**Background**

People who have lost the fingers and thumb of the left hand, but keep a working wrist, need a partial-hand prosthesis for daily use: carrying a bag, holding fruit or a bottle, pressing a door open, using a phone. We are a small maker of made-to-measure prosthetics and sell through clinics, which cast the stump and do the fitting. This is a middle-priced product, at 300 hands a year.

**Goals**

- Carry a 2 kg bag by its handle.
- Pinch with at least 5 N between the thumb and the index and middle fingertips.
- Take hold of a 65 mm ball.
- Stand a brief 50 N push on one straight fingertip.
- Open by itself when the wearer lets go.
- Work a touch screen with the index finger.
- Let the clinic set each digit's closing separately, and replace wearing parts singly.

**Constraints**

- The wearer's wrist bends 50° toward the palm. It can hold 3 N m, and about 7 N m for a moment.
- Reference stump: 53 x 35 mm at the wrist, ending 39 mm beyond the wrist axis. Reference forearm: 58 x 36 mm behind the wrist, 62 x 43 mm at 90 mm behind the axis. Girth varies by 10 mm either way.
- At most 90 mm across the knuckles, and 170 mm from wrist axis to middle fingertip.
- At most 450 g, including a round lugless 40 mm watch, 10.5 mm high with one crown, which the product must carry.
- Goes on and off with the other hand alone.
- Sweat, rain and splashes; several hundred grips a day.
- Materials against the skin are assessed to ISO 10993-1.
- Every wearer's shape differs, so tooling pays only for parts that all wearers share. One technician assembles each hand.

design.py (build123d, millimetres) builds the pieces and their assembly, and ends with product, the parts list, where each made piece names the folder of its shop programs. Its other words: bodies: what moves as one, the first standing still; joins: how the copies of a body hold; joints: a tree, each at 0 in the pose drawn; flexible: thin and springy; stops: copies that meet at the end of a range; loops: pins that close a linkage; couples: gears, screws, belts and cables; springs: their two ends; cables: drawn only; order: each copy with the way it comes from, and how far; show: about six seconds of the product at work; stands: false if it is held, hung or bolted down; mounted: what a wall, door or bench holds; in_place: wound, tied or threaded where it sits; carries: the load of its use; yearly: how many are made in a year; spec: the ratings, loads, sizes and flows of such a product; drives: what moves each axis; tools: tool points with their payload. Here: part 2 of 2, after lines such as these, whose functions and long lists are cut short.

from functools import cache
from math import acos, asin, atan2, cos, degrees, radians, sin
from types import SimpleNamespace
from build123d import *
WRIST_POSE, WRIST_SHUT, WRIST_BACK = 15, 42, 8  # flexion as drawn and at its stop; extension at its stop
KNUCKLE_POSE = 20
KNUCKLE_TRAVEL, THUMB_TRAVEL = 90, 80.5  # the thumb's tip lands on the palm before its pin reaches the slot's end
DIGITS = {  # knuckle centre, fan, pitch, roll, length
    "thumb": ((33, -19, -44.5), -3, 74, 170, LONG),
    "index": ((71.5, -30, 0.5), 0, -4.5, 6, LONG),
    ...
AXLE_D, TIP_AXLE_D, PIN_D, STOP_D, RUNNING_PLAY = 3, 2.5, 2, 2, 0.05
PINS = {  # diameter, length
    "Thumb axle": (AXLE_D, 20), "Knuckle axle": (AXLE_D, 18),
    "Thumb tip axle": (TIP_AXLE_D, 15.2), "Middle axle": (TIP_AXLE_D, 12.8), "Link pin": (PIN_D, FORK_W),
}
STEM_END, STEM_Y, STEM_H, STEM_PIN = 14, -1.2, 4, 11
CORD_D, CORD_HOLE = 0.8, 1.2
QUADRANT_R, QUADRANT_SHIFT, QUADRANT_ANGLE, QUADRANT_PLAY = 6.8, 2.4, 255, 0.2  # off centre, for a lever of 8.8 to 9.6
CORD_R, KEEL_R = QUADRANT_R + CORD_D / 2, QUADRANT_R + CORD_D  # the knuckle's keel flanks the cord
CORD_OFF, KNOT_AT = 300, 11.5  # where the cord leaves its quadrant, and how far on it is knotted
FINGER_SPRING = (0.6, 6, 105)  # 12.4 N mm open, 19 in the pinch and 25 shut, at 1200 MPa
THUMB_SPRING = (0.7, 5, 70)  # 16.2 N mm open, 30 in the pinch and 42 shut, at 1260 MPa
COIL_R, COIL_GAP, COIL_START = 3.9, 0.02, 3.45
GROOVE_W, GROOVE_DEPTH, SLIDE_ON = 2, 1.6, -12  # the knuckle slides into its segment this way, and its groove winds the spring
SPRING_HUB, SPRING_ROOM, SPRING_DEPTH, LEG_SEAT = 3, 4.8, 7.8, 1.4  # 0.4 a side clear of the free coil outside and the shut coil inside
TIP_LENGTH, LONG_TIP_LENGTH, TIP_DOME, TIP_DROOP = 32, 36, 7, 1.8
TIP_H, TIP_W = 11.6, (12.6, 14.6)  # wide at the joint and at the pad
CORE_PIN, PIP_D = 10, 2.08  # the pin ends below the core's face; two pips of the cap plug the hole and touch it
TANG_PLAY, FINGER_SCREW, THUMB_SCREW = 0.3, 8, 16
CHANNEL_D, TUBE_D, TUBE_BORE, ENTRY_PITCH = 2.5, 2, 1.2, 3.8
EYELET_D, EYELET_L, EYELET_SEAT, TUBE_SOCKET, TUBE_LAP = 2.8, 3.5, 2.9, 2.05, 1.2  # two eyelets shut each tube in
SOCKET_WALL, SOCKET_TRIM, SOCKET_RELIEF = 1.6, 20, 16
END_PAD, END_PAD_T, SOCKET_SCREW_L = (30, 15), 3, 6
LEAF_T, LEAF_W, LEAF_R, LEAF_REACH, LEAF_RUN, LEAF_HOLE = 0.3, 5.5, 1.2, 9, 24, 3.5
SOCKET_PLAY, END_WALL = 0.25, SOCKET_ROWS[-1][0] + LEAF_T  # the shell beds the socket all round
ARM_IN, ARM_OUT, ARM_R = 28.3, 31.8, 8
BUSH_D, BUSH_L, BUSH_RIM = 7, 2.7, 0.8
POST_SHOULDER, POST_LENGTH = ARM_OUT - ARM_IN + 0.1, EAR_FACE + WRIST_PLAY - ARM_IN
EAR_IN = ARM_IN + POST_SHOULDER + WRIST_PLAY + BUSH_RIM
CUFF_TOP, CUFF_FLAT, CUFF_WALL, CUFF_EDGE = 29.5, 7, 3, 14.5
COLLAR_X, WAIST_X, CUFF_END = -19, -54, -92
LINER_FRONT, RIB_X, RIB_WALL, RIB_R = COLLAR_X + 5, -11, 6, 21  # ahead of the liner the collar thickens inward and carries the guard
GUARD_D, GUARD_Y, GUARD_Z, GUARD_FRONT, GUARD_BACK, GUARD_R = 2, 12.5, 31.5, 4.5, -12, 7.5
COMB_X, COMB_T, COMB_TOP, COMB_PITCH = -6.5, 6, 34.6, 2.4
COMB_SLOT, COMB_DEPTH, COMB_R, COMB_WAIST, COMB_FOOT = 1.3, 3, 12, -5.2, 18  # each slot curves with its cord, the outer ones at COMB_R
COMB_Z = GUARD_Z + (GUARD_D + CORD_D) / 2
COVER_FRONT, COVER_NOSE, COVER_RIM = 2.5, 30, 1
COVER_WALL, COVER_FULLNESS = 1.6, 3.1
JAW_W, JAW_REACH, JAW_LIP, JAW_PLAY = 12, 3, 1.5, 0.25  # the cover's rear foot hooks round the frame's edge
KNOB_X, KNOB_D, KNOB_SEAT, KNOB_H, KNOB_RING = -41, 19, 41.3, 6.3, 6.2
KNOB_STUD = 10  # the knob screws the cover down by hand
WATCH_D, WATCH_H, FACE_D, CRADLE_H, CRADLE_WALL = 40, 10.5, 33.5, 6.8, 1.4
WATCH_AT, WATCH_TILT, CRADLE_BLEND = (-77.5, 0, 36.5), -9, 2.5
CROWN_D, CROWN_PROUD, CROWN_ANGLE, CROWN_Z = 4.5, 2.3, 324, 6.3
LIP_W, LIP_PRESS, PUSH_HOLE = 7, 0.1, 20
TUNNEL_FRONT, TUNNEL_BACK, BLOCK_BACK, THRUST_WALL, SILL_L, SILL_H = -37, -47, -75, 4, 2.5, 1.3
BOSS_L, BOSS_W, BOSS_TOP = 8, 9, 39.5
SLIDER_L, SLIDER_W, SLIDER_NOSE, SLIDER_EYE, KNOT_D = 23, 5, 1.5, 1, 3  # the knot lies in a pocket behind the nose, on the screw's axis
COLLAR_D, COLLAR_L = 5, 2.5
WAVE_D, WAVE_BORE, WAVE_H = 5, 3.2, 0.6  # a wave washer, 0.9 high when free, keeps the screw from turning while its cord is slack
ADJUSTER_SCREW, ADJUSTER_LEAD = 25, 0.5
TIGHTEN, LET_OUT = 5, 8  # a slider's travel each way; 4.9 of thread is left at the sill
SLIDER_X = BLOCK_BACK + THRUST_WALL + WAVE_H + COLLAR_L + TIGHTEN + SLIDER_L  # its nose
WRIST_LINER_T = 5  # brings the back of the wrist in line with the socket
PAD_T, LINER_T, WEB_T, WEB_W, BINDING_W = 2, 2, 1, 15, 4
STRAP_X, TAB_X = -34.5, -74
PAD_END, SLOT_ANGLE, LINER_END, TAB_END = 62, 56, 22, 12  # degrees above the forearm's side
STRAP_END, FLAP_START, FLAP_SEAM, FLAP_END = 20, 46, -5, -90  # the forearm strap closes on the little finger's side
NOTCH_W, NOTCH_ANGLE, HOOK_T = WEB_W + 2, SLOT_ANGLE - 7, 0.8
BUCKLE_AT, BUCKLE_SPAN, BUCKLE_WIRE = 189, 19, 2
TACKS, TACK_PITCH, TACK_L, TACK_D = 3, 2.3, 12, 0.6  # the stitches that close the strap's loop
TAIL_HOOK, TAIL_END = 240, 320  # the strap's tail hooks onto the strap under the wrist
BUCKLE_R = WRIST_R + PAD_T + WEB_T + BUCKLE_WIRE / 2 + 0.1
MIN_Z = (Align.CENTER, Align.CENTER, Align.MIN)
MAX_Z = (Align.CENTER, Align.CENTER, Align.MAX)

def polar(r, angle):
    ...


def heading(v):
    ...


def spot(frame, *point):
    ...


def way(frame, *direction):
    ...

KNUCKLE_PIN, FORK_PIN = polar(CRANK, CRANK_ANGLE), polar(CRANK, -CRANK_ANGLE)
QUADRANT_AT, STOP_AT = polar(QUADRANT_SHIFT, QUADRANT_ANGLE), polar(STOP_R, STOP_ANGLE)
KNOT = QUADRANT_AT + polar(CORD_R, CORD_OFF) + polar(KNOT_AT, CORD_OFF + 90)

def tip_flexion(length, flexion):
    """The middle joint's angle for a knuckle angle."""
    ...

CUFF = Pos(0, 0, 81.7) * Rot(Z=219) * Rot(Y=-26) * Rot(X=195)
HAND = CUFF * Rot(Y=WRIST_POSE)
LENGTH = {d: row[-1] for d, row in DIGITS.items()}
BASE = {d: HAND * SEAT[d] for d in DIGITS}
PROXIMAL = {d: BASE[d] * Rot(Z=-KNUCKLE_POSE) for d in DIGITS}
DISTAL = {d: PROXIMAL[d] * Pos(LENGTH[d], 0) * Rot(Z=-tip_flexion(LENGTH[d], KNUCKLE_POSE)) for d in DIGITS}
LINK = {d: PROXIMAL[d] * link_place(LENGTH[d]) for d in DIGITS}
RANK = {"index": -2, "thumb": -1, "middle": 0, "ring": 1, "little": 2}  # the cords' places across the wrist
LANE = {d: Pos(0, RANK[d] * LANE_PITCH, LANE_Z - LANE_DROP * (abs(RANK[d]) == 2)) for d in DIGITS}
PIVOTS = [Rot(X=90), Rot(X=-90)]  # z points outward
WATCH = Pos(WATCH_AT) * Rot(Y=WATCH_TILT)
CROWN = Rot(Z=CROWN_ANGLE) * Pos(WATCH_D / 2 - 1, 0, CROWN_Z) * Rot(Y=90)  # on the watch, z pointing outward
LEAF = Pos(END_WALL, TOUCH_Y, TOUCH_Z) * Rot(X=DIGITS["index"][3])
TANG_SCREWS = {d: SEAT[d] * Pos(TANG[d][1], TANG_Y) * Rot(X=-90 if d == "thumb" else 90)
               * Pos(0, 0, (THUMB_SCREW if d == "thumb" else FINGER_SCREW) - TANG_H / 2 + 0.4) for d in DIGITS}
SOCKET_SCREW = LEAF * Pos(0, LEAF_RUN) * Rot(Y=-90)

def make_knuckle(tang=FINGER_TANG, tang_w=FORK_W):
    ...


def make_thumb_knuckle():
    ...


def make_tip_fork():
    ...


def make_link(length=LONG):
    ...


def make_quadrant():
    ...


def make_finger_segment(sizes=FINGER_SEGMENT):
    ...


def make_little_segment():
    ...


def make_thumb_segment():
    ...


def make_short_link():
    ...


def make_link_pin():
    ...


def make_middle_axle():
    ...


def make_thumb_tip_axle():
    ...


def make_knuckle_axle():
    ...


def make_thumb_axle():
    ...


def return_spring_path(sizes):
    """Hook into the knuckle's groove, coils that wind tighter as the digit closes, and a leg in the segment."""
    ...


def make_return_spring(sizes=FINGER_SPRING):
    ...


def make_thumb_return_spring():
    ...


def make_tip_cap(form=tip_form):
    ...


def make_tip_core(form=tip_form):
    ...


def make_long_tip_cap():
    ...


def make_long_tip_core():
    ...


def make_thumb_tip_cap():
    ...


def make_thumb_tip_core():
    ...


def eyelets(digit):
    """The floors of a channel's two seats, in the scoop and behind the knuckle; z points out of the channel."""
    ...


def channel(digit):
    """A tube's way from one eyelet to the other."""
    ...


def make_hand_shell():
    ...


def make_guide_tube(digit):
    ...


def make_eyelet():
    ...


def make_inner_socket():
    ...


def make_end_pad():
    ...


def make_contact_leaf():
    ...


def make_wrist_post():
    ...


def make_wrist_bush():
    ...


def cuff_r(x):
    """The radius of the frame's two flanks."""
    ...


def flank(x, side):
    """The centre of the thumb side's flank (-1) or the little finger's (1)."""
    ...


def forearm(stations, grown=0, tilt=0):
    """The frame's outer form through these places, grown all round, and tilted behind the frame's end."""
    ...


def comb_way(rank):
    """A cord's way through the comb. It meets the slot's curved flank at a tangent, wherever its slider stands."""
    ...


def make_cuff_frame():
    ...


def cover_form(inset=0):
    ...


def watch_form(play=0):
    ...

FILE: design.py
def cradle_form():
    outer = WATCH_D / 2 + CRADLE_WALL
    with BuildPart() as form:
        with BuildSketch(Plane(WATCH * Rot(X=90))):
            with BuildLine():
                wall = ThreePointArc((outer - 0.3, CRADLE_H), (outer + 0.1, CRADLE_H / 2), (outer + 0.3, -4))
                Polyline(wall @ 1, (0, -4), (0, CRADLE_H), wall @ 0)
            make_face()
        revolve(axis=Axis(WATCH))
        with BuildSketch(Plane(WATCH * CROWN)):  # the crown's notch keeps the dial upright
            SlotCenterPoint((-CROWN_D / 2, 0), (0, 0), CROWN_D + 0.3)
        extrude(amount=5, mode=Mode.SUBTRACT)
    return form.part


def make_cuff_cover():
    straps = forearm((CUFF_END - 10, CUFF_END, WAIST_X, 5), PAD_T + WEB_T + 0.3, WATCH_TILT)  # the tail's underside follows the cradle's floor
    cradle, pocket = cradle_form(), WATCH * watch_form(-LIP_PRESS)
    hollow = split(cover_form(COVER_WALL), Plane.YZ.offset(CUFF_END))  # the tail is solid
    with BuildPart() as part:
        add(cover_form())
        with BuildSketch():  # rounded front edge
            SlotCenterPoint((CUFF_END, 0), (COVER_FRONT - COVER_NOSE, 0), 2 * COVER_NOSE)
        extrude(amount=60, mode=Mode.INTERSECT)
        fillet(part.faces().sort_by(Axis.X)[-1].edges(), COVER_RIM)
        add(cradle)
        fillet(part.new_edges.sort_by(SortBy.LENGTH)[-1], CRADLE_BLEND)
        with Locations((KNOB_X, 0, KNOB_SEAT)):
            Cone(KNOB_D / 2 + 2, KNOB_D / 2, 3, align=MAX_Z)
        add(hollow, mode=Mode.SUBTRACT)
        with Locations(WATCH):
            Cylinder(WATCH_D / 2 + 1, 1.2, align=MAX_Z)
            Cylinder(PUSH_HOLE / 2, 6, mode=Mode.SUBTRACT)  # for a finger to push the watch out
        add(pocket, mode=Mode.SUBTRACT)
        with BuildSketch(Plane(WATCH)):  # three lips stay, and snap over the belly of a round 40 mm watch case
            Circle(WATCH_D / 2 + 0.2)
            with PolarLocations(WATCH_D / 2, 3, start_angle=CROWN_ANGLE + 60):
                Rectangle(4, LIP_W, mode=Mode.SUBTRACT)
        extrude(amount=CRADLE_H + 1, mode=Mode.SUBTRACT)
        with Locations((KNOB_X + JAW_REACH / 2, 0, BOSS_TOP)):  # room to slide over the frame's boss
            Box(BOSS_L + JAW_REACH + 4 * JAW_PLAY, BOSS_W + 0.6, 2, align=MAX_Z, mode=Mode.SUBTRACT)
        with Locations((KNOB_X, 0, BOSS_TOP)):
            with GridLocations(0, BOSS_W + 1.8, 1, 2):  # two ribs key the cover on the frame's boss
                Box(5, 1.2, 2.4)
            Cylinder(1.7, 10, mode=Mode.SUBTRACT)
        add(straps, mode=Mode.SUBTRACT)
        with Locations((COMB_X, 0, COMB_TOP)):  # the front foot stands on the comb and closes its slots
            Box(COMB_T / 2, COMB_FOOT, 2.4, align=MIN_Z)
        with Locations((CUFF_END, 0, CUFF_TOP - CUFF_WALL)):
            Box(2 * JAW_REACH - JAW_PLAY, JAW_W, 7.1, align=MIN_Z)
        with Locations((CUFF_END - JAW_PLAY, 0, CUFF_TOP)):
            Box(2 * JAW_REACH, JAW_W + 1, JAW_LIP + JAW_PLAY, align=(Align.MIN, Align.CENTER, Align.MAX), mode=Mode.SUBTRACT)
    return part.part


def make_knob():
    with BuildPart() as part:
        Cylinder(KNOB_D / 2, KNOB_H, align=MIN_Z)
        fillet(part.edges().group_by(Axis.Z)[-1], 2.5)
        fillet(part.edges().group_by(Axis.Z)[0], 1)
        with Locations((0, 0, KNOB_H + 19.2)):
            Sphere(20, mode=Mode.SUBTRACT)
        with Locations((0, 0, KNOB_H)):
            Torus(KNOB_RING, 0.5, mode=Mode.SUBTRACT)
        Cylinder(2, 4.7, align=MIN_Z, mode=Mode.SUBTRACT)  # for an M3 heat-set insert
    return part.part


def make_cord_guard():
    with BuildPart() as part:
        with BuildLine():
            FilletPolyline((GUARD_BACK, -GUARD_Y), (GUARD_FRONT, -GUARD_Y), (GUARD_FRONT, GUARD_Y), (GUARD_BACK, GUARD_Y), radius=GUARD_R)
        with BuildSketch(Plane.YZ.offset(GUARD_BACK)):
            with Locations((-GUARD_Y, 0)):
                Circle(GUARD_D / 2)
        sweep()
    return part.part


def make_slider():
    pocket = SLIDER_NOSE + KNOT_D / 2
    with BuildPart() as part:
        with BuildSketch(Plane.YZ):
            RectangleRounded(SLIDER_W, SLIDER_W, 0.5)
        extrude(amount=-SLIDER_L)
        with Locations((-pocket, 0, 0)):
            Hole(KNOT_D / 2)
        with Locations(Plane.YZ):
            CounterSinkHole(SLIDER_EYE / 2, SLIDER_EYE, pocket, 90)
        with Locations(Plane.YZ.offset(-SLIDER_L)):
            Cylinder(1.5, SLIDER_L - pocket - 0.3, align=MIN_Z, mode=Mode.SUBTRACT)  # M3
    return part.part


def make_ring(outside, bore, height):
    with BuildPart() as part:
        Cylinder(outside / 2, height, align=MIN_Z)
        Hole(bore / 2)
    return part.part


def make_stop_collar():
    return make_ring(COLLAR_D, 3, COLLAR_L)  # M3


# ---- Straps and liners. A course is (start angle, [(centre, radius), ...], end angle); a negative radius runs clockwise.
def arcs(course):
    """Each arc of a course as centre, radius, heading at its start and turn; straights join them."""
    start, circles, end = course
    sign = lambda r: 1 if r > 0 else -1
    between = [heading(b - a) - degrees(asin((rb - ra) / (b - a).length)) for (a, ra), (b, rb) in zip(circles, circles[1:])]
    heads = [start + 90 * sign(circles[0][1]), *between, end + 90 * sign(circles[-1][1])]
    return [(c, r, h0, sign(r) * (sign(r) * (h1 - h0) % 360)) for (c, r), h0, h1 in zip(circles, heads, heads[1:])]


def band_section(course, thickness):
    sides = []
    for shift in (thickness / 2, -thickness / 2):
        sides.append([[c + polar(r + shift, h + turn * share - 90) for share in (0, 0.5, 1)] for c, r, h, turn in arcs(course)])
    loop = sides[0] + [points[::-1] for points in sides[1][::-1]]
    edges = []
    for points, following in zip(loop, loop[1:] + loop[:1]):
        edges += [Edge.make_three_point_arc(*points), Edge.make_line(points[-1], following[0])]
    return Wire(edges)


def make_band(course, rear, front, thickness):
    with BuildPart() as part:
        add(Solid.make_loft([Plane.YZ.offset(x) * band_section(course(x), thickness) for x in (rear, front)], ruled=True))
    return part.part


def wrap_course(x, lift=PAD_T / 2):
    """From the cover's edge round the forearm's underside to its other edge."""
    return PAD_END, [(flank(x, side), -cuff_r(x) - lift) for side in (1, -1)], 180 - PAD_END


def binding_course(x):
    return wrap_course(x, PAD_T + WEB_T / 2)


def forearm_course(x):
    """Sewn to the tab on the thumb side. Its free end slides under the flap, and can be drawn 12 mm tighter."""
    return STRAP_END, wrap_course(x)[1], 180 - NOTCH_ANGLE


def flap_course(x):
    """Sewn over the tab's other end."""
    return FLAP_START, [(flank(x, 1), -cuff_r(x) - PAD_T - 1.5 * WEB_T)], FLAP_END


def patch_course(x):
    """Sewn under the flap, its hooks in the forearm strap's pile: 12 cm2 hold 105 N, as much with 10 mm more girth, and 75 N with 20."""
    return FLAP_SEAM - 1, [(flank(x, 1), -cuff_r(x) - PAD_T - WEB_T / 2)], FLAP_END


def liner_course(x, thickness=LINER_T):
    return LINER_END, [(flank(x, side), cuff_r(x) - CUFF_WALL - thickness / 2) for side in (1, -1)], 180 - LINER_END


def wrist_liner_course(x):
    return liner_course(x, WRIST_LINER_T)


def through_slots(x):
    """Up the thumb side, in at its slot, under the frame's back, and out at the other slot."""
    outer, inner, bend = cuff_r(x) + PAD_T + WEB_T / 2, cuff_r(x) - CUFF_WALL + WEB_T / 2, 1.5 * WEB_T
    half = [(flank(x, 1), -inner), (flank(x, 1) + polar(inner + bend + 0.05, SLOT_ANGLE + 5), bend),
            (flank(x, 1) + polar(outer - bend + 0.05, SLOT_ANGLE - 6), -bend), (flank(x, 1), -outer)]
    return [(Vector(-c.X, c.Y), r) for c, r in half[::-1]] + half


def tab_course(x):
    return 180 - TAB_END, through_slots(x), FLAP_SEAM


def strap_course(x):
    """Sewn round the buckle's upper bar, through the frame, round the wrist, round the lower bar, and hooked back on itself."""
    centre, lying = flank(x, -1), cuff_r(x) + PAD_T + WEB_T / 2
    upper, lower = [(centre + polar(BUCKLE_R, BUCKLE_AT + side * BUCKLE_SPAN), (BUCKLE_WIRE + WEB_T) / 2) for side in (-1, 1)]
    tail = [(flank(x, side), lying + WEB_T + HOOK_T) for side in (-1, 1)]
    return 133, [(centre, lying + WEB_T + 0.05), upper, *through_slots(x), (centre, -lying), lower, *tail], TAIL_END


def tail_course(x):
    """Sewn under the strap's tail, its hooks in the strap's pile: 7 cm2 hold 60 N, which the buckle doubles."""
    return TAIL_HOOK, [(flank(x, side), cuff_r(x) + PAD_T + WEB_T + HOOK_T / 2) for side in (-1, 1)], TAIL_END


BANDS = {  # course, rear edge, front edge, thickness
    "wrist_pad": (wrap_course, WAIST_X, COLLAR_X - 0.3, PAD_T),
    "pad_binding": (binding_course, 0, BINDING_W, WEB_T),
    "wrist_strap": (strap_course, STRAP_X - WEB_W / 2, STRAP_X + WEB_W / 2, WEB_T),
    "tail_hook": (tail_course, STRAP_X - WEB_W / 2, STRAP_X + WEB_W / 2, HOOK_T),
    "forearm_strap": (forearm_course, CUFF_END - 1.5, WAIST_X - 1, PAD_T),
    "forearm_flap": (flap_course, CUFF_END - 1.5, WAIST_X - 1, WEB_T),
    "hook_patch": (patch_course, CUFF_END + 1, WAIST_X - 4, WEB_T),
    "hook_tab": (tab_course, TAB_X - WEB_W / 2, TAB_X + WEB_W / 2, WEB_T),
    "wrist_liner": (wrist_liner_course, WAIST_X, LINER_FRONT, WRIST_LINER_T),  # runs on under the collar
    "forearm_liner": (liner_course, CUFF_END + 4, WAIST_X - 0.5, LINER_T),
}


def make_wrist_pad():
    pad = make_band(*BANDS["wrist_pad"])
    with BuildPart() as part:
        add(pad)
        with BuildSketch(Plane.YZ.offset(STRAP_X)):  # notches where the strap dives into the frame
            Polygon(flank(0, -1), flank(0, 1), flank(0, 1) + polar(40, NOTCH_ANGLE), flank(0, -1) + polar(40, 180 - NOTCH_ANGLE), align=None)
        extrude(amount=NOTCH_W / 2, both=True, mode=Mode.SUBTRACT)
    return part.part


def make_pad_binding():
    return make_band(*BANDS["pad_binding"])


def make_wrist_strap():
    return make_band(*BANDS["wrist_strap"])


def make_tail_hook():
    return make_band(*BANDS["tail_hook"])


def make_forearm_strap():
    return make_band(*BANDS["forearm_strap"])


def make_forearm_flap():
    return make_band(*BANDS["forearm_flap"])


def make_hook_tab():
    return make_band(*BANDS["hook_tab"])


def make_hook_patch():
    return make_band(*BANDS["hook_patch"])


def make_wrist_liner():
    return make_band(*BANDS["wrist_liner"])


def make_forearm_liner():
    return make_band(*BANDS["forearm_liner"])


# ---- Bought parts
def make_buckle():
    half = WEB_W / 2 + 1.5
    with BuildPart() as part:
        with BuildSketch(Plane.XZ.rotated((0, 0, -BUCKLE_SPAN - 2.5))):
            with Locations((BUCKLE_R, half), (BUCKLE_R, -half)):
                RectangleRounded(BUCKLE_WIRE + 0.3, BUCKLE_WIRE, 0.8)
        revolve(axis=Axis.Z, revolution_arc=2 * BUCKLE_SPAN + 5)
        with Locations(*[polar(BUCKLE_R, a) for a in (-BUCKLE_SPAN, 0, BUCKLE_SPAN)]):
            Cylinder(BUCKLE_WIRE / 2, 2 * half)
        with Locations(*[Pos(BUCKLE_R, 0, z) * Rot(X=90) for z in (half, -half)]):
            Cylinder(BUCKLE_WIRE, 2.6)
    return part.part


def make_watch_case():
    form = watch_form()
    with BuildPart() as part:
        add(form)
        with Locations((0, 0, WATCH_H - 1.3)):
            Cylinder(FACE_D / 2, 2, align=MIN_Z, mode=Mode.SUBTRACT)
        with Locations(CROWN):
            Cylinder(CROWN_D / 2 + 0.1, 2, align=MIN_Z, mode=Mode.SUBTRACT)
    return part.part


def make_watch_crown():
    with BuildPart() as part:
        Cylinder(CROWN_D / 2, 1 + CROWN_PROUD, align=MIN_Z)
        fillet(part.edges().group_by(Axis.Z)[-1], 0.7)
    return part.part


def make_watch_glass():
    with BuildPart() as part:
        Cylinder(FACE_D / 2, 1.3, align=MAX_Z)
        chamfer(part.edges().group_by(Axis.Z)[-1], 0.3)
    return part.part


def make_wave_washer():
    return make_ring(WAVE_D, WAVE_BORE, WAVE_H)


def make_spring_pin(d, length):
    with BuildPart() as part:
        Cylinder(d / 2, length)
        chamfer(part.edges().filter_by(GeomType.CIRCLE), d / 10)
        Hole(0.35 * d)
    return part.part


def make_screw(head, length):
    """An M3 socket screw: "button" ISO 7380, "countersunk" ISO 10642 or "set" ISO 4026."""
    top, key = {"button": (1.65, 2), "countersunk": (0, 2), "set": (0, 1.5)}[head]
    with BuildPart() as part:
        Cylinder(1.5, length, align=MAX_Z)
        chamfer(part.edges().group_by(Axis.Z)[0], 0.35)
        if head == "countersunk":
            Cone(1.5, 3.36, 1.86, align=MAX_Z)
        elif head == "button":
            with BuildSketch(Plane.XZ):
                with BuildLine():
                    dome = ThreePointArc((2.85, 0.25), (2.2, 1.1), (1.2, top))
                    Polyline(dome @ 1, (0, top), (0, 0), (2.85, 0), dome @ 0)
                make_face()
            revolve(axis=Axis.Z)
        with BuildSketch(Plane.XY.offset(top)):
            RegularPolygon(key / 2, 6, major_radius=False)
        extrude(amount=-1.1, mode=Mode.SUBTRACT)
    return part.part


def make_insert():
    with BuildPart() as part:
        Cylinder(2, 4, align=MAX_Z)
        Hole(1.5)
    return part.part


# ---- Drive
# The cords cross the back of the wrist from the guard to the scoop, 25 mm from its axis. From 7 to 42 degrees it takes up 15 mm.
# A digit needs 14.7 mm from stop to stop. Each cord is fast to its slider, and doesn't move in the cuff: grip follows the wrist's effort.
# As set, index and middle finger meet the thumb at PINCH: 6 N after friction for 3 N m at the wrist, and 15 N for a firm 7 N m.
# A 2 kg bag in the hooked fingers puts 17 to 26 N on each cord, which asks 1.7 to 2.6 N m, and its own pull about the wrist adds 1.4.
# That is more than the 3 N m that the wrist can hold. The fingers stay shut only while the wrist stays bent, so a ratchet must still be added.
OPEN, SHUT = -KNUCKLE_POSE, KNUCKLE_TRAVEL - KNUCKLE_POSE
STEP_UP = SHUT / (WRIST_SHUT - WRIST_POSE)  # at a free knuckle, per degree of the wrist
PINCH, LAG = 25, {"thumb": 3, "index": 3}  # these two cords are set 0.5 mm longer, so that three tips meet together
FIST_LAG = 42  # with the thumb's cord let out 7 mm, the fingers pass it into a deep hook or a fist
ADJUSTER = {d: CUFF * LANE[d] for d in DIGITS}
SCREW_HEAD = {d: ADJUSTER[d] * Pos(BLOCK_BACK, 0, 0) * Rot(Y=-90) for d in DIGITS}
WASHER = {d: ADJUSTER[d] * Pos(BLOCK_BACK + THRUST_WALL, 0, 0) * Rot(Y=90) for d in DIGITS}
SLIDER = {d: ADJUSTER[d] * Pos(SLIDER_X, 0, 0) for d in DIGITS}
FINGERS = list(DIGITS)[1:]
SPRING_PINS = {"Thumb stop pin": (STOP_D, 18), "Stop pin": (STOP_D, 16), "Core pin": (PIN_D, CORE_PIN)}

if __name__ == "__main__":
    knuckle, fork, link, segment, spring = make_knuckle(), make_tip_fork(), make_link(), make_finger_segment(), make_return_spring()
    cap, core, binding, slider, collar = make_tip_cap(), make_tip_core(), make_pad_binding(), make_slider(), make_stop_collar()
    post, bush, quadrant, insert, eyelet = make_wrist_post(), make_wrist_bush(), make_quadrant(), make_insert(), make_eyelet()
    button, tang_screw, adjuster_screw = make_screw("button", 6), make_screw("countersunk", FINGER_SCREW), make_screw("button", ADJUSTER_SCREW)
    pins = {name: make_spring_pin(*sizes) for name, sizes in SPRING_PINS.items()}
    link_pin, middle_axle, knuckle_axle, washer = make_link_pin(), make_middle_axle(), make_knuckle_axle(), make_wave_washer()
    assembly = Compound(children=[
        CUFF * make_cuff_frame(),  # Cuff frame-1
        CUFF * make_cuff_cover(),  # Cuff cover-1
        CUFF * Pos(KNOB_X, 0, KNOB_SEAT) * make_knob(),  # Knob-1
        CUFF * Pos(KNOB_X, 0, KNOB_SEAT - 5.8) * Rot(X=180) * make_screw("set", KNOB_STUD),  # Knob stud-1
        CUFF * Pos(KNOB_X, 0, BOSS_TOP) * insert,  # Insert-1
        CUFF * Pos(KNOB_X, 0, KNOB_SEAT) * Rot(X=180) * insert,  # Insert-2
        HAND * SOCKET_SCREW * insert,  # Insert-3
        CUFF * WATCH * make_watch_case(),  # Watch case-1
        CUFF * WATCH * Pos(0, 0, WATCH_H) * make_watch_glass(),  # Watch glass-1
        CUFF * WATCH * CROWN * make_watch_crown(),  # Watch crown-1
        CUFF * Pos(0, 0, GUARD_Z) * make_cord_guard(),  # Cord guard-1
        *[SLIDER[d] * slider for d in DIGITS],  # Slider
        *[SCREW_HEAD[d] * adjuster_screw for d in DIGITS],  # Adjuster screw
        *[WASHER[d] * washer for d in DIGITS],  # Wave washer
        *[WASHER[d] * Pos(0, 0, WAVE_H) * collar for d in DIGITS],  # Stop collar
        CUFF * make_wrist_pad(),  # Wrist pad-1
        *[CUFF * Pos(x, 0, 0) * binding for x in (WAIST_X, COLLAR_X - 0.3 - BINDING_W)],  # Pad binding
        CUFF * make_wrist_strap(),  # Wrist strap-1
        CUFF * make_tail_hook(),  # Tail hook-1
        CUFF * Plane.YZ.offset(STRAP_X).location * Pos(flank(0, -1)) * Rot(Z=BUCKLE_AT) * make_buckle(),  # Buckle-1
        CUFF * make_forearm_strap(),  # Forearm strap-1
        CUFF * make_forearm_flap(),  # Forearm flap-1
        CUFF * make_hook_tab(),  # Hook tab-1
        CUFF * make_hook_patch(),  # Hook patch-1
        CUFF * make_wrist_liner(),  # Wrist liner-1
        CUFF * make_forearm_liner(),  # Forearm liner-1
        *[CUFF * pivot * Pos(0, 0, ARM_IN) * post for pivot in PIVOTS],  # Wrist post
        *[CUFF * pivot * Pos(0, 0, ARM_IN + POST_LENGTH) * button for pivot in PIVOTS],  # Button screw
        HAND * make_hand_shell(),  # Hand shell-1
        *[HAND * pivot * Pos(0, 0, EAR_IN - BUSH_RIM) * bush for pivot in PIVOTS],  # Wrist bush
        HAND * make_inner_socket(),  # Inner socket-1
        HAND * LEAF * make_contact_leaf(),  # Contact leaf-1
        HAND * SOCKET_SCREW * Pos(0, 0, LEAF_T + SOCKET_WALL) * make_screw("countersunk", SOCKET_SCREW_L),  # Socket screw-1
        HAND * Plane.YZ.offset(END_WALL - LEAF_T - SOCKET_WALL - END_PAD_T).location * make_end_pad(),  # End pad-1
        HAND * make_guide_tube("thumb"),  # Thumb guide tube-1
        HAND * make_guide_tube("index"),  # Index guide tube-1
        HAND * make_guide_tube("middle"),  # Middle guide tube-1
        HAND * make_guide_tube("ring"),  # Ring guide tube-1
        HAND * make_guide_tube("little"),  # Little guide tube-1
        *[HAND * end.location * eyelet for d in DIGITS for end in eyelets(d)],  # Eyelet
        BASE["thumb"] * make_thumb_knuckle(),  # Thumb knuckle-1
        *[BASE[d] * knuckle for d in FINGERS],  # Knuckle
        HAND * TANG_SCREWS["thumb"] * make_screw("countersunk", THUMB_SCREW),  # Thumb tang screw-1
        *[HAND * TANG_SCREWS[d] * tang_screw for d in FINGERS],  # Tang screw
        BASE["thumb"] * make_thumb_axle(),  # Thumb axle-1
        *[BASE[d] * knuckle_axle for d in FINGERS],  # Knuckle axle
        BASE["thumb"] * make_thumb_return_spring(),  # Thumb return spring-1
        *[BASE[d] * spring for d in FINGERS],  # Return spring
        PROXIMAL["thumb"] * make_thumb_segment(),  # Thumb segment-1
        *[PROXIMAL[d] * segment for d in FINGERS[:3]],  # Finger segment
        PROXIMAL["little"] * make_little_segment(),  # Little segment-1
        PROXIMAL["thumb"] * Pos(STOP_AT) * pins["Thumb stop pin"],  # Thumb stop pin-1
        *[PROXIMAL[d] * Pos(STOP_AT) * pins["Stop pin"] for d in FINGERS],  # Stop pin
        *[PROXIMAL[d] * quadrant for d in DIGITS],  # Quadrant
        *[LINK[d] * link for d in DIGITS if d != "little"],  # Link
        LINK["little"] * make_short_link(),  # Short link-1
        *[BASE[d] * Pos(KNUCKLE_PIN) * link_pin for d in DIGITS],  # Link pin
        *[DISTAL[d] * Pos(FORK_PIN) * link_pin for d in DIGITS],  # Link pin
        *[DISTAL[d] * fork for d in DIGITS],  # Tip fork
        DISTAL["thumb"] * make_thumb_tip_axle(),  # Thumb tip axle-1
        *[DISTAL[d] * middle_axle for d in FINGERS],  # Middle axle
        *[DISTAL[d] * Pos(STEM_PIN, STEM_Y) * pins["Core pin"] for d in DIGITS],  # Core pin
        *[DISTAL[d] * core for d in FINGERS if d != "middle"],  # Tip core
        *[DISTAL[d] * cap for d in FINGERS if d != "middle"],  # Tip cap
        DISTAL["middle"] * make_long_tip_core(),  # Long tip core-1
        DISTAL["middle"] * make_long_tip_cap(),  # Long tip cap-1
        DISTAL["thumb"] * make_thumb_tip_core(),  # Thumb tip core-1
        DISTAL["thumb"] * make_thumb_tip_cap(),  # Thumb tip cap-1
    ])


# ---- Product
def copies(digit):
    """The names of one digit's copies."""
    n, thumb = list(DIGITS).index(digit) + 1, digit == "thumb"
    tip = {"thumb": "Thumb tip {}-1", "index": "Tip {}-1", "middle": "Long tip {}-1", "ring": "Tip {}-2", "little": "Tip {}-3"}[digit]
    return SimpleNamespace(
        knuckle="Thumb knuckle-1" if thumb else f"Knuckle-{n - 1}",
        fork=f"Tip fork-{n}", core_pin=f"Core pin-{n}", quadrant=f"Quadrant-{n}",
        knuckle_pin=f"Link pin-{n}", fork_pin=f"Link pin-{n + 5}", core=tip.format("core"), cap=tip.format("cap"),
        segment={"thumb": "Thumb segment-1", "little": "Little segment-1"}.get(digit, f"Finger segment-{n - 1}"),
        link="Short link-1" if digit == "little" else f"Link-{n}",
        axle="Thumb axle-1" if thumb else f"Knuckle axle-{n - 1}",
        tip_axle="Thumb tip axle-1" if thumb else f"Middle axle-{n - 1}",
        stop="Thumb stop pin-1" if thumb else f"Stop pin-{n - 1}",
        screw="Thumb tang screw-1" if thumb else f"Tang screw-{n - 1}",
        tube=f"{digit.title()} guide tube-1", slider=f"Slider-{n}", adjuster=f"Adjuster screw-{n}", collar=f"Stop collar-{n}",
        washer=f"Wave washer-{n}", eyelets=[f"Eyelet-{2 * n - 1}", f"Eyelet-{2 * n}"],
        spring="Thumb return spring-1" if thumb else f"Return spring-{n - 1}")


def cord(digit):
    """From its knot in the slider, through the comb, over the guard, through the shell and round the quadrant to its knot in the segment."""
    path, comb, lie = channel(digit), comb_way(RANK[digit]), (GUARD_D + CORD_D) / 2 + 0.05
    y, (first, last) = RANK[digit] * (2 * COMB_PITCH + ENTRY_PITCH) / 3, eyelets(digit)
    wrap = [("hand", CORD_OFF - 75)] * (digit != "thumb") + [(digit, CORD_OFF - 3)]
    point = lambda name, frame, at, along: [name, spot(frame, at), way(frame, along)]
    return {"d": CORD_D, "finish": "#25272a plastic", "through": [
        *[point(f"{digit} slider", SLIDER[digit], (x, 0, 0), (1, 0, 0)) for x in (-SLIDER_NOSE - KNOT_D / 2, 0)],
        *[point("cuff", CUFF * Pos(0, 0, COMB_Z), comb @ end, comb % end) for end in (0, 1)],
        *[point("cuff", CUFF * Pos(GUARD_FRONT, y, GUARD_Z) * Rot(Y=turn), (0, 0, lie), (1, 0, 0)) for turn in (0, 50)],
        point("hand", HAND, first.offset(EYELET_L).origin + Vector(0, 0, CORD_D / 2), (1, 0, -0.6)),
        *[point("hand", HAND, path @ (k / 24), path % (k / 24)) for k in range(25)],
        point("hand", HAND, last.offset(EYELET_L).origin, last.z_dir),
        *[point(on, PROXIMAL[digit], QUADRANT_AT + polar(CORD_R + 0.1, a), polar(1, a + 90)) for on, a in wrap],
        point(digit, PROXIMAL[digit], KNOT, polar(1, CORD_OFF + 90))]}


def bar_tack(row):
    centre, r, head, turn = arcs(strap_course(STRAP_X))[0]
    face = CUFF * Plane.YZ.offset(STRAP_X).location * Pos(centre) * Rot(Z=head + turn) * Pos(row * TACK_PITCH, -r - (WEB_T + TACK_D / 2) / 2)
    return {"d": TACK_D, "finish": "#3b4044 fabric", "through": [["cuff", spot(face, 0, 0, end * TACK_L / 2), way(face, 0, 0, 1)] for end in (-1, 1)]}


def hinge(name, on, moves, frame, **more):
    return {"name": name, "type": "hinge", "on": on, "moves": moves, "at": frame.position, "axis": way(frame, 0, 0, -1), **more}


def put(names, frame, direction, travel):
    return {"put": [names] if isinstance(names, str) else names, "from": way(frame, direction), "travel": travel}


def digit_steps(digit):
    c, base, proximal, distal, aside = copies(digit), BASE[digit], PROXIMAL[digit], DISTAL[digit], (0, 0, 1)
    return [  # each knurl is pressed home with a feeler strip beside the link, which fills the slit
        {"group": f"{digit} knuckle", "steps": [{"put": [c.knuckle]}, put(c.link, LINK[digit], (1, 0, 0), 15), put(c.knuckle_pin, base, aside, 10)]},
        {"group": digit, "steps": [
            {"put": [c.segment]},
            {"put": [c.spring], "path": [way(base, aside) * (SPRING_DEPTH - COIL_START), way(proximal, -1, 0, 0) * 25]},
            put(f"@{digit} knuckle", proximal, polar(-1, SLIDE_ON), 60),
            put(c.quadrant, proximal, (0.1, -1, 0), 15),
            put(c.stop, base, aside, 25),
            put(c.axle, base, aside, 25),
            put(c.fork, distal, (1, 0.3, 0), 15),
            put([c.fork_pin, c.tip_axle], distal, aside, 20),
            put(c.core, distal, (1, 0, 0), 15),
            put(c.core_pin, distal, aside, 15),
            put(c.cap, distal, (1, -0.05, 0), 35)]},
        put(f"@{digit}", base, (1, 0, 0), 25),
        put(c.screw, HAND * TANG_SCREWS[digit], aside, 20)]


def adjuster_steps(digit):
    c = copies(digit)
    return [{"put": [c.slider], "path": [way(CUFF, -1, 0, 0) * (SLIDER_X - TUNNEL_BACK + 0.5), way(CUFF, 0, 0, 1) * 15]},
            put(c.washer, CUFF, (0, 0, 1), 15), put(c.collar, CUFF, (0, 0, 1), 15), put(c.adjuster, CUFF, (-1, 0, 0), ADJUSTER_SCREW + 5)]


def liner_steps(digit):
    c = copies(digit)
    rear, front = (put(name, HAND, end.z_dir, EYELET_L + 3) for name, end in zip(c.eyelets, eyelets(digit)))
    return [{"put": [c.tube], "in_place": "threaded"}, front, rear]

def flex(closing, seconds, thumb_lag=0):
    """A move of the wrist that brings the middle finger to this angle, with the thumb's cord let out for a further lag."""
    lag = LAG | {"thumb": LAG["thumb"] + thumb_lag}
    turns = (CORD_R + QUADRANT_SHIFT) * radians(thumb_lag) / ADJUSTER_LEAD
    return {"move": {"wrist": closing / STEP_UP, "thumb adjuster": -360 * turns, **{f"{d} knuckle": max(closing - lag[d], OPEN) for d in lag}},
            "seconds": seconds}


def made(material, finish, *names, **more):
    return {name: {"folder": name.lower().replace(" ", "_"), "material": material, "finish": finish, **more} for name in names}


LACQUER = "#061c24 gloss paint"
WATCH_UNIT = "round 40 mm smart watch, lugless case with one crown, without its band"
EACH = [(d, copies(d)) for d in DIGITS]
WRIST_RANGE = [OPEN / STEP_UP, SHUT / STEP_UP]
TRAVEL = {d: THUMB_TRAVEL if d == "thumb" else KNUCKLE_TRAVEL for d in DIGITS}
THREADLOCKED = [*[pair for _, c in EACH for pair in ((c.adjuster, c.collar), (c.screw, c.knuckle))],
                *[(f"Button screw-{n}", f"Wrist post-{n}") for n in (1, 2)], ("Knob stud-1", "Insert-2")]
SPRING_TIPS = {d: [spot(BASE[d], tip) for tip in return_spring_path(THUMB_SPRING if d == "thumb" else FINGER_SPRING)[1:]] for d in DIGITS}
product = {
    "name": "Wrist-driven partial-hand prosthesis, left",
    "yearly": 300,
    "pieces": {
        **made("PA12", LACQUER, "Hand shell", "Cuff frame", "Cuff cover", "Knob", "Finger segment", "Little segment", "Thumb segment"),
        **made("PA12", "black plastic", "Tip core", "Long tip core", "Thumb tip core"),
        **made("silicone", "#22292c rubber", "Tip cap", "Long tip cap", "Thumb tip cap"),  # conductive grade with carbon nanotubes
        **made("LDPE", "#121417 plastic", "Inner socket"),
        **made("stainless steel 303", "stainless steel", "Knuckle", "Thumb knuckle", "Tip fork", "Wrist post", "Eyelet"),
        **made("stainless steel 420", "stainless steel", *PINS),
        **made("stainless steel 304", "stainless steel", "Link", "Short link", "Quadrant"),
        **made("stainless spring steel 301", "stainless steel", "Return spring", "Thumb return spring", "Cord guard"),
        **made("phosphor bronze", "bronze", "Contact leaf", flexible=True),
        **made("acetal (POM)", "white plastic", "Wrist bush"),
        **made("brass C360", "brass", "Slider", "Stop collar"),
        **made("fabric", "#14181c fabric", "Wrist pad", "Forearm strap"),  # padded loop fabric
        **made("fabric", "#22282d fabric", "Pad binding", "Wrist strap", "Forearm flap"),  # polyester webbing, the strap's with a loop face
        **made("fabric", "#3b4044 fabric", "Hook tab", "Hook patch", "Tail hook"),  # nylon hook tape
        **made("foam", "#1b1d20 foam", "Wrist liner", "Forearm liner"),
        **made("foam", "#1b1d20 foam", "End pad"),  # conductive polyethylene foam
        **{name: {"bought": f"coiled spring pin ISO 8751 {d} x {length}, stainless", "material": "stainless spring steel 301",
                  "finish": "stainless steel", "grams": round(0.003 * d * d * length, 2), "flexible": True} for name, (d, length) in SPRING_PINS.items()},
        **{f"{d.title()} guide tube": {"bought": f"PTFE tube {TUBE_D} x {TUBE_BORE}, cut to length for the {d} cord", "material": "PTFE",
                                       "finish": "black plastic", "grams": 0.3, "flexible": True} for d in DIGITS},
        "Button screw": {"bought": "ISO7380 M3x6", "finish": "stainless steel"},
        "Tang screw": {"bought": f"ISO10642 M3x{FINGER_SCREW}", "finish": "stainless steel"},
        "Thumb tang screw": {"bought": f"ISO10642 M3x{THUMB_SCREW}", "finish": "stainless steel"},
        "Socket screw": {"bought": f"ISO10642 M3x{SOCKET_SCREW_L}", "finish": "stainless steel"},
        "Adjuster screw": {"bought": f"ISO7380 M3x{ADJUSTER_SCREW}", "finish": "stainless steel"},
        "Wave washer": {"bought": f"wave spring washer {WAVE_BORE} x {WAVE_D} x 0.1, stainless, 8 N", "material": "stainless spring steel 301",
                        "finish": "stainless steel", "grams": 0.03, "flexible": True},
        "Knob stud": {"bought": f"ISO4026 M3x{KNOB_STUD}", "finish": "stainless steel"},
        "Insert": {"bought": "INSERT M3x4"},
        "Buckle": {"bought": "curved three-bar buckle for 15 mm webbing, stainless", "material": "stainless steel 304", "finish": "stainless steel", "grams": 3},
        "Watch case": {"bought": WATCH_UNIT, "material": "aluminium", "finish": "black paint", "grams": 23},
        "Watch glass": {"bought": WATCH_UNIT, "material": "glass", "finish": "#9db9bf paint", "grams": 3},
        "Watch crown": {"bought": WATCH_UNIT, "material": "stainless steel 304", "finish": "stainless steel", "grams": 0.4},
    },
    "bodies": {
        "cuff": ["Cuff frame-1"],
        "hand": ["Hand shell-1", "Inner socket-1", "Contact leaf-1", "Insert-3", "Socket screw-1", "End pad-1", "Wrist bush-1", "Wrist bush-2",
                 *[name for _, c in EACH for name in (c.knuckle, c.screw, c.axle, c.knuckle_pin, c.spring, c.tube, *c.eyelets)]],
        **{d: [c.segment, c.stop, c.quadrant] for d, c in EACH},
        **{f"{d} link": [c.link] for d, c in EACH},
        **{f"{d} tip": [c.fork, c.tip_axle, c.fork_pin, c.core, c.core_pin, c.cap] for d, c in EACH},
        **{f"{d} screw": [c.adjuster, c.collar] for d, c in EACH},
        **{f"{d} slider": [c.slider] for d, c in EACH},
    },
    "joins": [
        *[[pin, seat, "press"] for _, c in EACH for pin, seat in (
            (c.axle, c.knuckle), (c.knuckle_pin, c.knuckle), (c.stop, c.segment), (c.tip_axle, c.fork),
            (c.fork_pin, c.fork), (c.core_pin, c.fork), (c.core_pin, c.core))],
        *[[c.core, c.fork, "glue"] for _, c in EACH],  # epoxy fills the play round the stem
        *[[c.cap, c.core, "press"] for _, c in EACH],  # stretched on over the wider pad, with silicone adhesive
        *[[name, "Hand shell-1", "glue"] for _, c in EACH for name in c.eyelets],  # epoxy: 30 mm2 hold 90 N, and a cord drags with 35 at most
        *[[screw, nut, "glue"] for screw, nut in THREADLOCKED],
        *[[f"Insert-{n}", host, "press"] for n, host in enumerate(("Cuff frame-1", "Knob-1", "Hand shell-1"), 1)],  # knurled and set hot
        *[[f"Wrist bush-{n}", "Hand shell-1", "press"] for n in (1, 2)],  # also shut in by the post's shoulder
        *[[f"Wrist post-{n}", "Cuff frame-1", "press"] for n in (1, 2)],
        ["End pad-1", "Inner socket-1", "weld"],  # heat-bonded round its rim
        ["Watch case-1", "Cuff cover-1", "snap"],
        ["Cord guard-1", "Cuff frame-1", "press"],  # the cords push it home, and it pulls out forward
        *[[name, "Cuff frame-1", "glue"] for name in ("Wrist liner-1", "Forearm liner-1")],
        ["Wrist strap-1", "Cuff frame-1", "tie"],  # threaded through two slots
        ["Hook tab-1", "Forearm liner-1", "glue"],  # the self-adhesive liner lies on it, but its two slots take the pull
        *[[name, "Wrist pad-1", "sew"] for name in ("Pad binding-1", "Pad binding-2")],
        ["Tail hook-1", "Wrist strap-1", "sew"],
        # Sewn on the little finger's side only. On the thumb side the pad opens with the buckle, which hangs in the strap's sewn loop
        ["Wrist strap-1", "Wrist pad-1", "sew"],
        ["Hook tab-1", "Forearm strap-1", "sew"],  # on the thumb side
        *[[name, "Forearm flap-1", "sew"] for name in ("Hook tab-1", "Hook patch-1")],
    ],
    "joints": [
        # The wrist's range is the cords' stroke, which in a fist ends on the arms' teeth. Short of it they hang slack, back to lugs and corbels
        hinge("wrist", "cuff", "hand", HAND * PIVOTS[0], range=WRIST_RANGE, holds_by="hand"),
        *[hinge(f"{d} knuckle", "hand", d, BASE[d], range=[OPEN, OPEN + TRAVEL[d]]) for d in DIGITS],
        *[hinge(f"{d} middle joint", d, f"{d} tip", DISTAL[d],
                range=[tip_flexion(LENGTH[d], end) - tip_flexion(LENGTH[d], KNUCKLE_POSE) for end in (0, TRAVEL[d])]) for d in DIGITS],
        *[hinge(f"{d} link pin", "hand", f"{d} link", LINK[d]) for d in DIGITS],
        *[hinge(f"{d} adjuster", "cuff", f"{d} screw", SCREW_HEAD[d], range=[360 * end / ADJUSTER_LEAD for end in (-LET_OUT, TIGHTEN)],
                holds_by=[c.washer, c.collar]) for d, c in EACH],
        *[{"name": f"{d} take-up", "type": "slide", "on": "cuff", "moves": f"{d} slider", "at": SLIDER[d].position, "axis": way(CUFF, 1, 0, 0),
           "range": [-TIGHTEN, LET_OUT]} for d in DIGITS],
    ],
    "loops": [{"between": [f"{d} link", f"{d} tip"], "at": spot(DISTAL[d], FORK_PIN), "axis": way(DISTAL[d], 0, 0, 1)} for d in DIGITS],
    "couples": [
        *[{"follows": f"{d} knuckle", "drive": "wrist", "ratio": STEP_UP, "cable": True} for d in DIGITS if d not in LAG],
        *[{"follows": f"{d} take-up", "drive": f"{d} adjuster", "ratio": -ADJUSTER_LEAD / 360, "between": [c.slider, c.adjuster]} for d, c in EACH],
    ],
    "stops": [
        *[{"joint": "wrist", "at": end - WRIST_POSE, "between": ["Hand shell-1", "Cuff frame-1"]} for end in (-WRIST_BACK, WRIST_SHUT)],
        *[{"joint": f"{d} knuckle", "at": end, "between": [c.stop, c.knuckle]} for d, c in EACH for end in (OPEN, SHUT) if end <= OPEN + TRAVEL[d]],
        *[{"joint": f"{d} middle joint", "at": -tip_flexion(LENGTH[d], KNUCKLE_POSE), "between": [c.fork, c.segment]} for d, c in EACH],
        {"joint": "thumb knuckle", "at": OPEN + THUMB_TRAVEL, "between": ["Thumb tip cap-1", "Hand shell-1"]},
        *[{"joint": f"{d} take-up", "at": -TIGHTEN, "between": [c.slider, c.collar]} for d, c in EACH],
    ],
    "springs": [{"copy": c.spring, "from": ["hand", SPRING_TIPS[d][0]], "to": [d, SPRING_TIPS[d][1]]} for d, c in EACH],
    # No supply, motor, sensor or wire outside the sealed watch.
    # The cables are the five traction cords, braided UHMWPE of 0.8 mm rated at 500 N or more, and the strap's stitches.
    # Touch path: index cap, core pin, tip fork, link, knuckle, contact leaf, socket screw, end pad, skin.
    "cables": [*map(cord, DIGITS), *map(bar_tack, range(TACKS))],
    "order": [
        {"put": ["Cuff frame-1"]},
        put("Insert-1", CUFF, (0, 0, 1), 10),
        put("Cord guard-1", CUFF, (1, 0, 0), 20),
        *[step for d in DIGITS for step in adjuster_steps(d)],
        {"group": "hand", "steps": [
            {"put": ["Hand shell-1"]},
            put("Insert-3", HAND, (-1, 0, 0), 60),
            *[put(f"Wrist bush-{n}", HAND * pivot, (0, 0, -1), 10) for n, pivot in enumerate(PIVOTS, 1)],
            *[step for d in DIGITS for step in liner_steps(d)],
            *[step for d in ("middle", "ring", "index", "little", "thumb") for step in digit_steps(d)],
            {"put": ["Contact leaf-1"], "path": [way(HAND, -1, 0, 0) * (LEAF_REACH + 1), way(HAND * LEAF, 0, 1, 0) * 10, way(HAND, -1, 0, 0) * 50]},
            put("Inner socket-1", HAND, (-1, 0, 0), 60),
            put("Socket screw-1", HAND, (-1, 0, 0), 60),
            put("End pad-1", HAND, (-1, 0, 0), 60)]},
        put("@hand", HAND, (1, 0, 0), 40),
        *[step for n, pivot in enumerate(PIVOTS, 1) for step in (
            {"put": [f"Wrist post-{n}"], "path": [way(HAND * pivot, 0, 0, -1) * 15, way(HAND, -0.3, 0, -1) * 40]},
            put(f"Button screw-{n}", HAND * pivot, (0, 0, 1), 12))],
        *[{"put": [name], "in_place": "wound"} for name in ("Wrist pad-1", "Pad binding-1", "Pad binding-2", "Forearm strap-1")],
        put("Buckle-1", CUFF, (0, -1, 0), 15),
        *[{"put": [name], "in_place": "threaded"} for name in ("Wrist strap-1", "Tail hook-1", "Hook tab-1")],
        *[{"put": [name], "in_place": "wound"} for name in ("Hook patch-1", "Forearm flap-1")],
        *[{"put": [name], "path": [way(CUFF, 0, 0, -1) * 8, way(CUFF, -1, 0, 0) * 80]} for name in ("Wrist liner-1", "Forearm liner-1")],
        # The cords are threaded, knotted and set here, before the cover goes on
        {"put": ["Cuff cover-1"], "path": [way(CUFF, -1, 0, 0) * (JAW_REACH + JAW_PLAY), way(CUFF, 0, 0, 1) * 25]},
        {"group": "knob", "steps": [{"put": ["Knob-1"]}, put("Insert-2", CUFF, (0, 0, -1), 8), put("Knob stud-1", CUFF, (0, 0, -1), 8)]},
        put("@knob", CUFF, (0, 0, 1), 15),
        put(["Watch case-1", "Watch glass-1", "Watch crown-1"], CUFF * WATCH, (0, 0, 1), 15),
    ],
    "show": [
        flex(OPEN, 0.6),  # open
        flex(PINCH, 0.9),  # pinch
        flex(PINCH, 0.4),  # hold
        flex(OPEN, 0.7),  # let go
        flex(OPEN, 0.3, FIST_LAG),  # the thumb's cord is let out
        flex(OPEN + FIST_LAG, 0.5, FIST_LAG),  # the fingers pass it
        flex(SHUT, 0.7, FIST_LAG),  # fist
        flex(OPEN + FIST_LAG, 0.6, FIST_LAG),
        flex(OPEN, 0.5, FIST_LAG),
        flex(OPEN, 0.3),
        flex(0, 0.6),  # ball grasp
    ],
    "drives": [],  # body-powered: the wearer's wrist drives every axis
    "tools": [{"on": "Hand shell-1", "at": spot(HAND, 92, 0, -32), "payload_kg": 2}],  # in the fingers' hook
    "stands": False,
    "mounted": ["Cuff frame-1"],  # strapped to the wearer's forearm
    "carries": [{"on": [c.segment for d, c in EACH if d != "thumb"], "newtons": 20, "way": way(HAND, 0, 0, 1)}],  # a 2 kg bag on the fingers
    "spec": {
        "grams": 373,
        "work": [{"drive": "wrist", "by": "hand", "out": "ring knuckle", "travel": KNUCKLE_TRAVEL, "newtons": 150}],
        "loads": [{"joint": "wrist", "newton_metres": 3},
                  {"on": "Long tip core-1", "newtons": 50, "way": way(DISTAL["middle"], 0, 1, 0),  # a push on a door with one finger
                   "at": spot(DISTAL["middle"], LONG_TIP_LENGTH - TIP_DOME, -TIP_H / 2)}],
    },
}
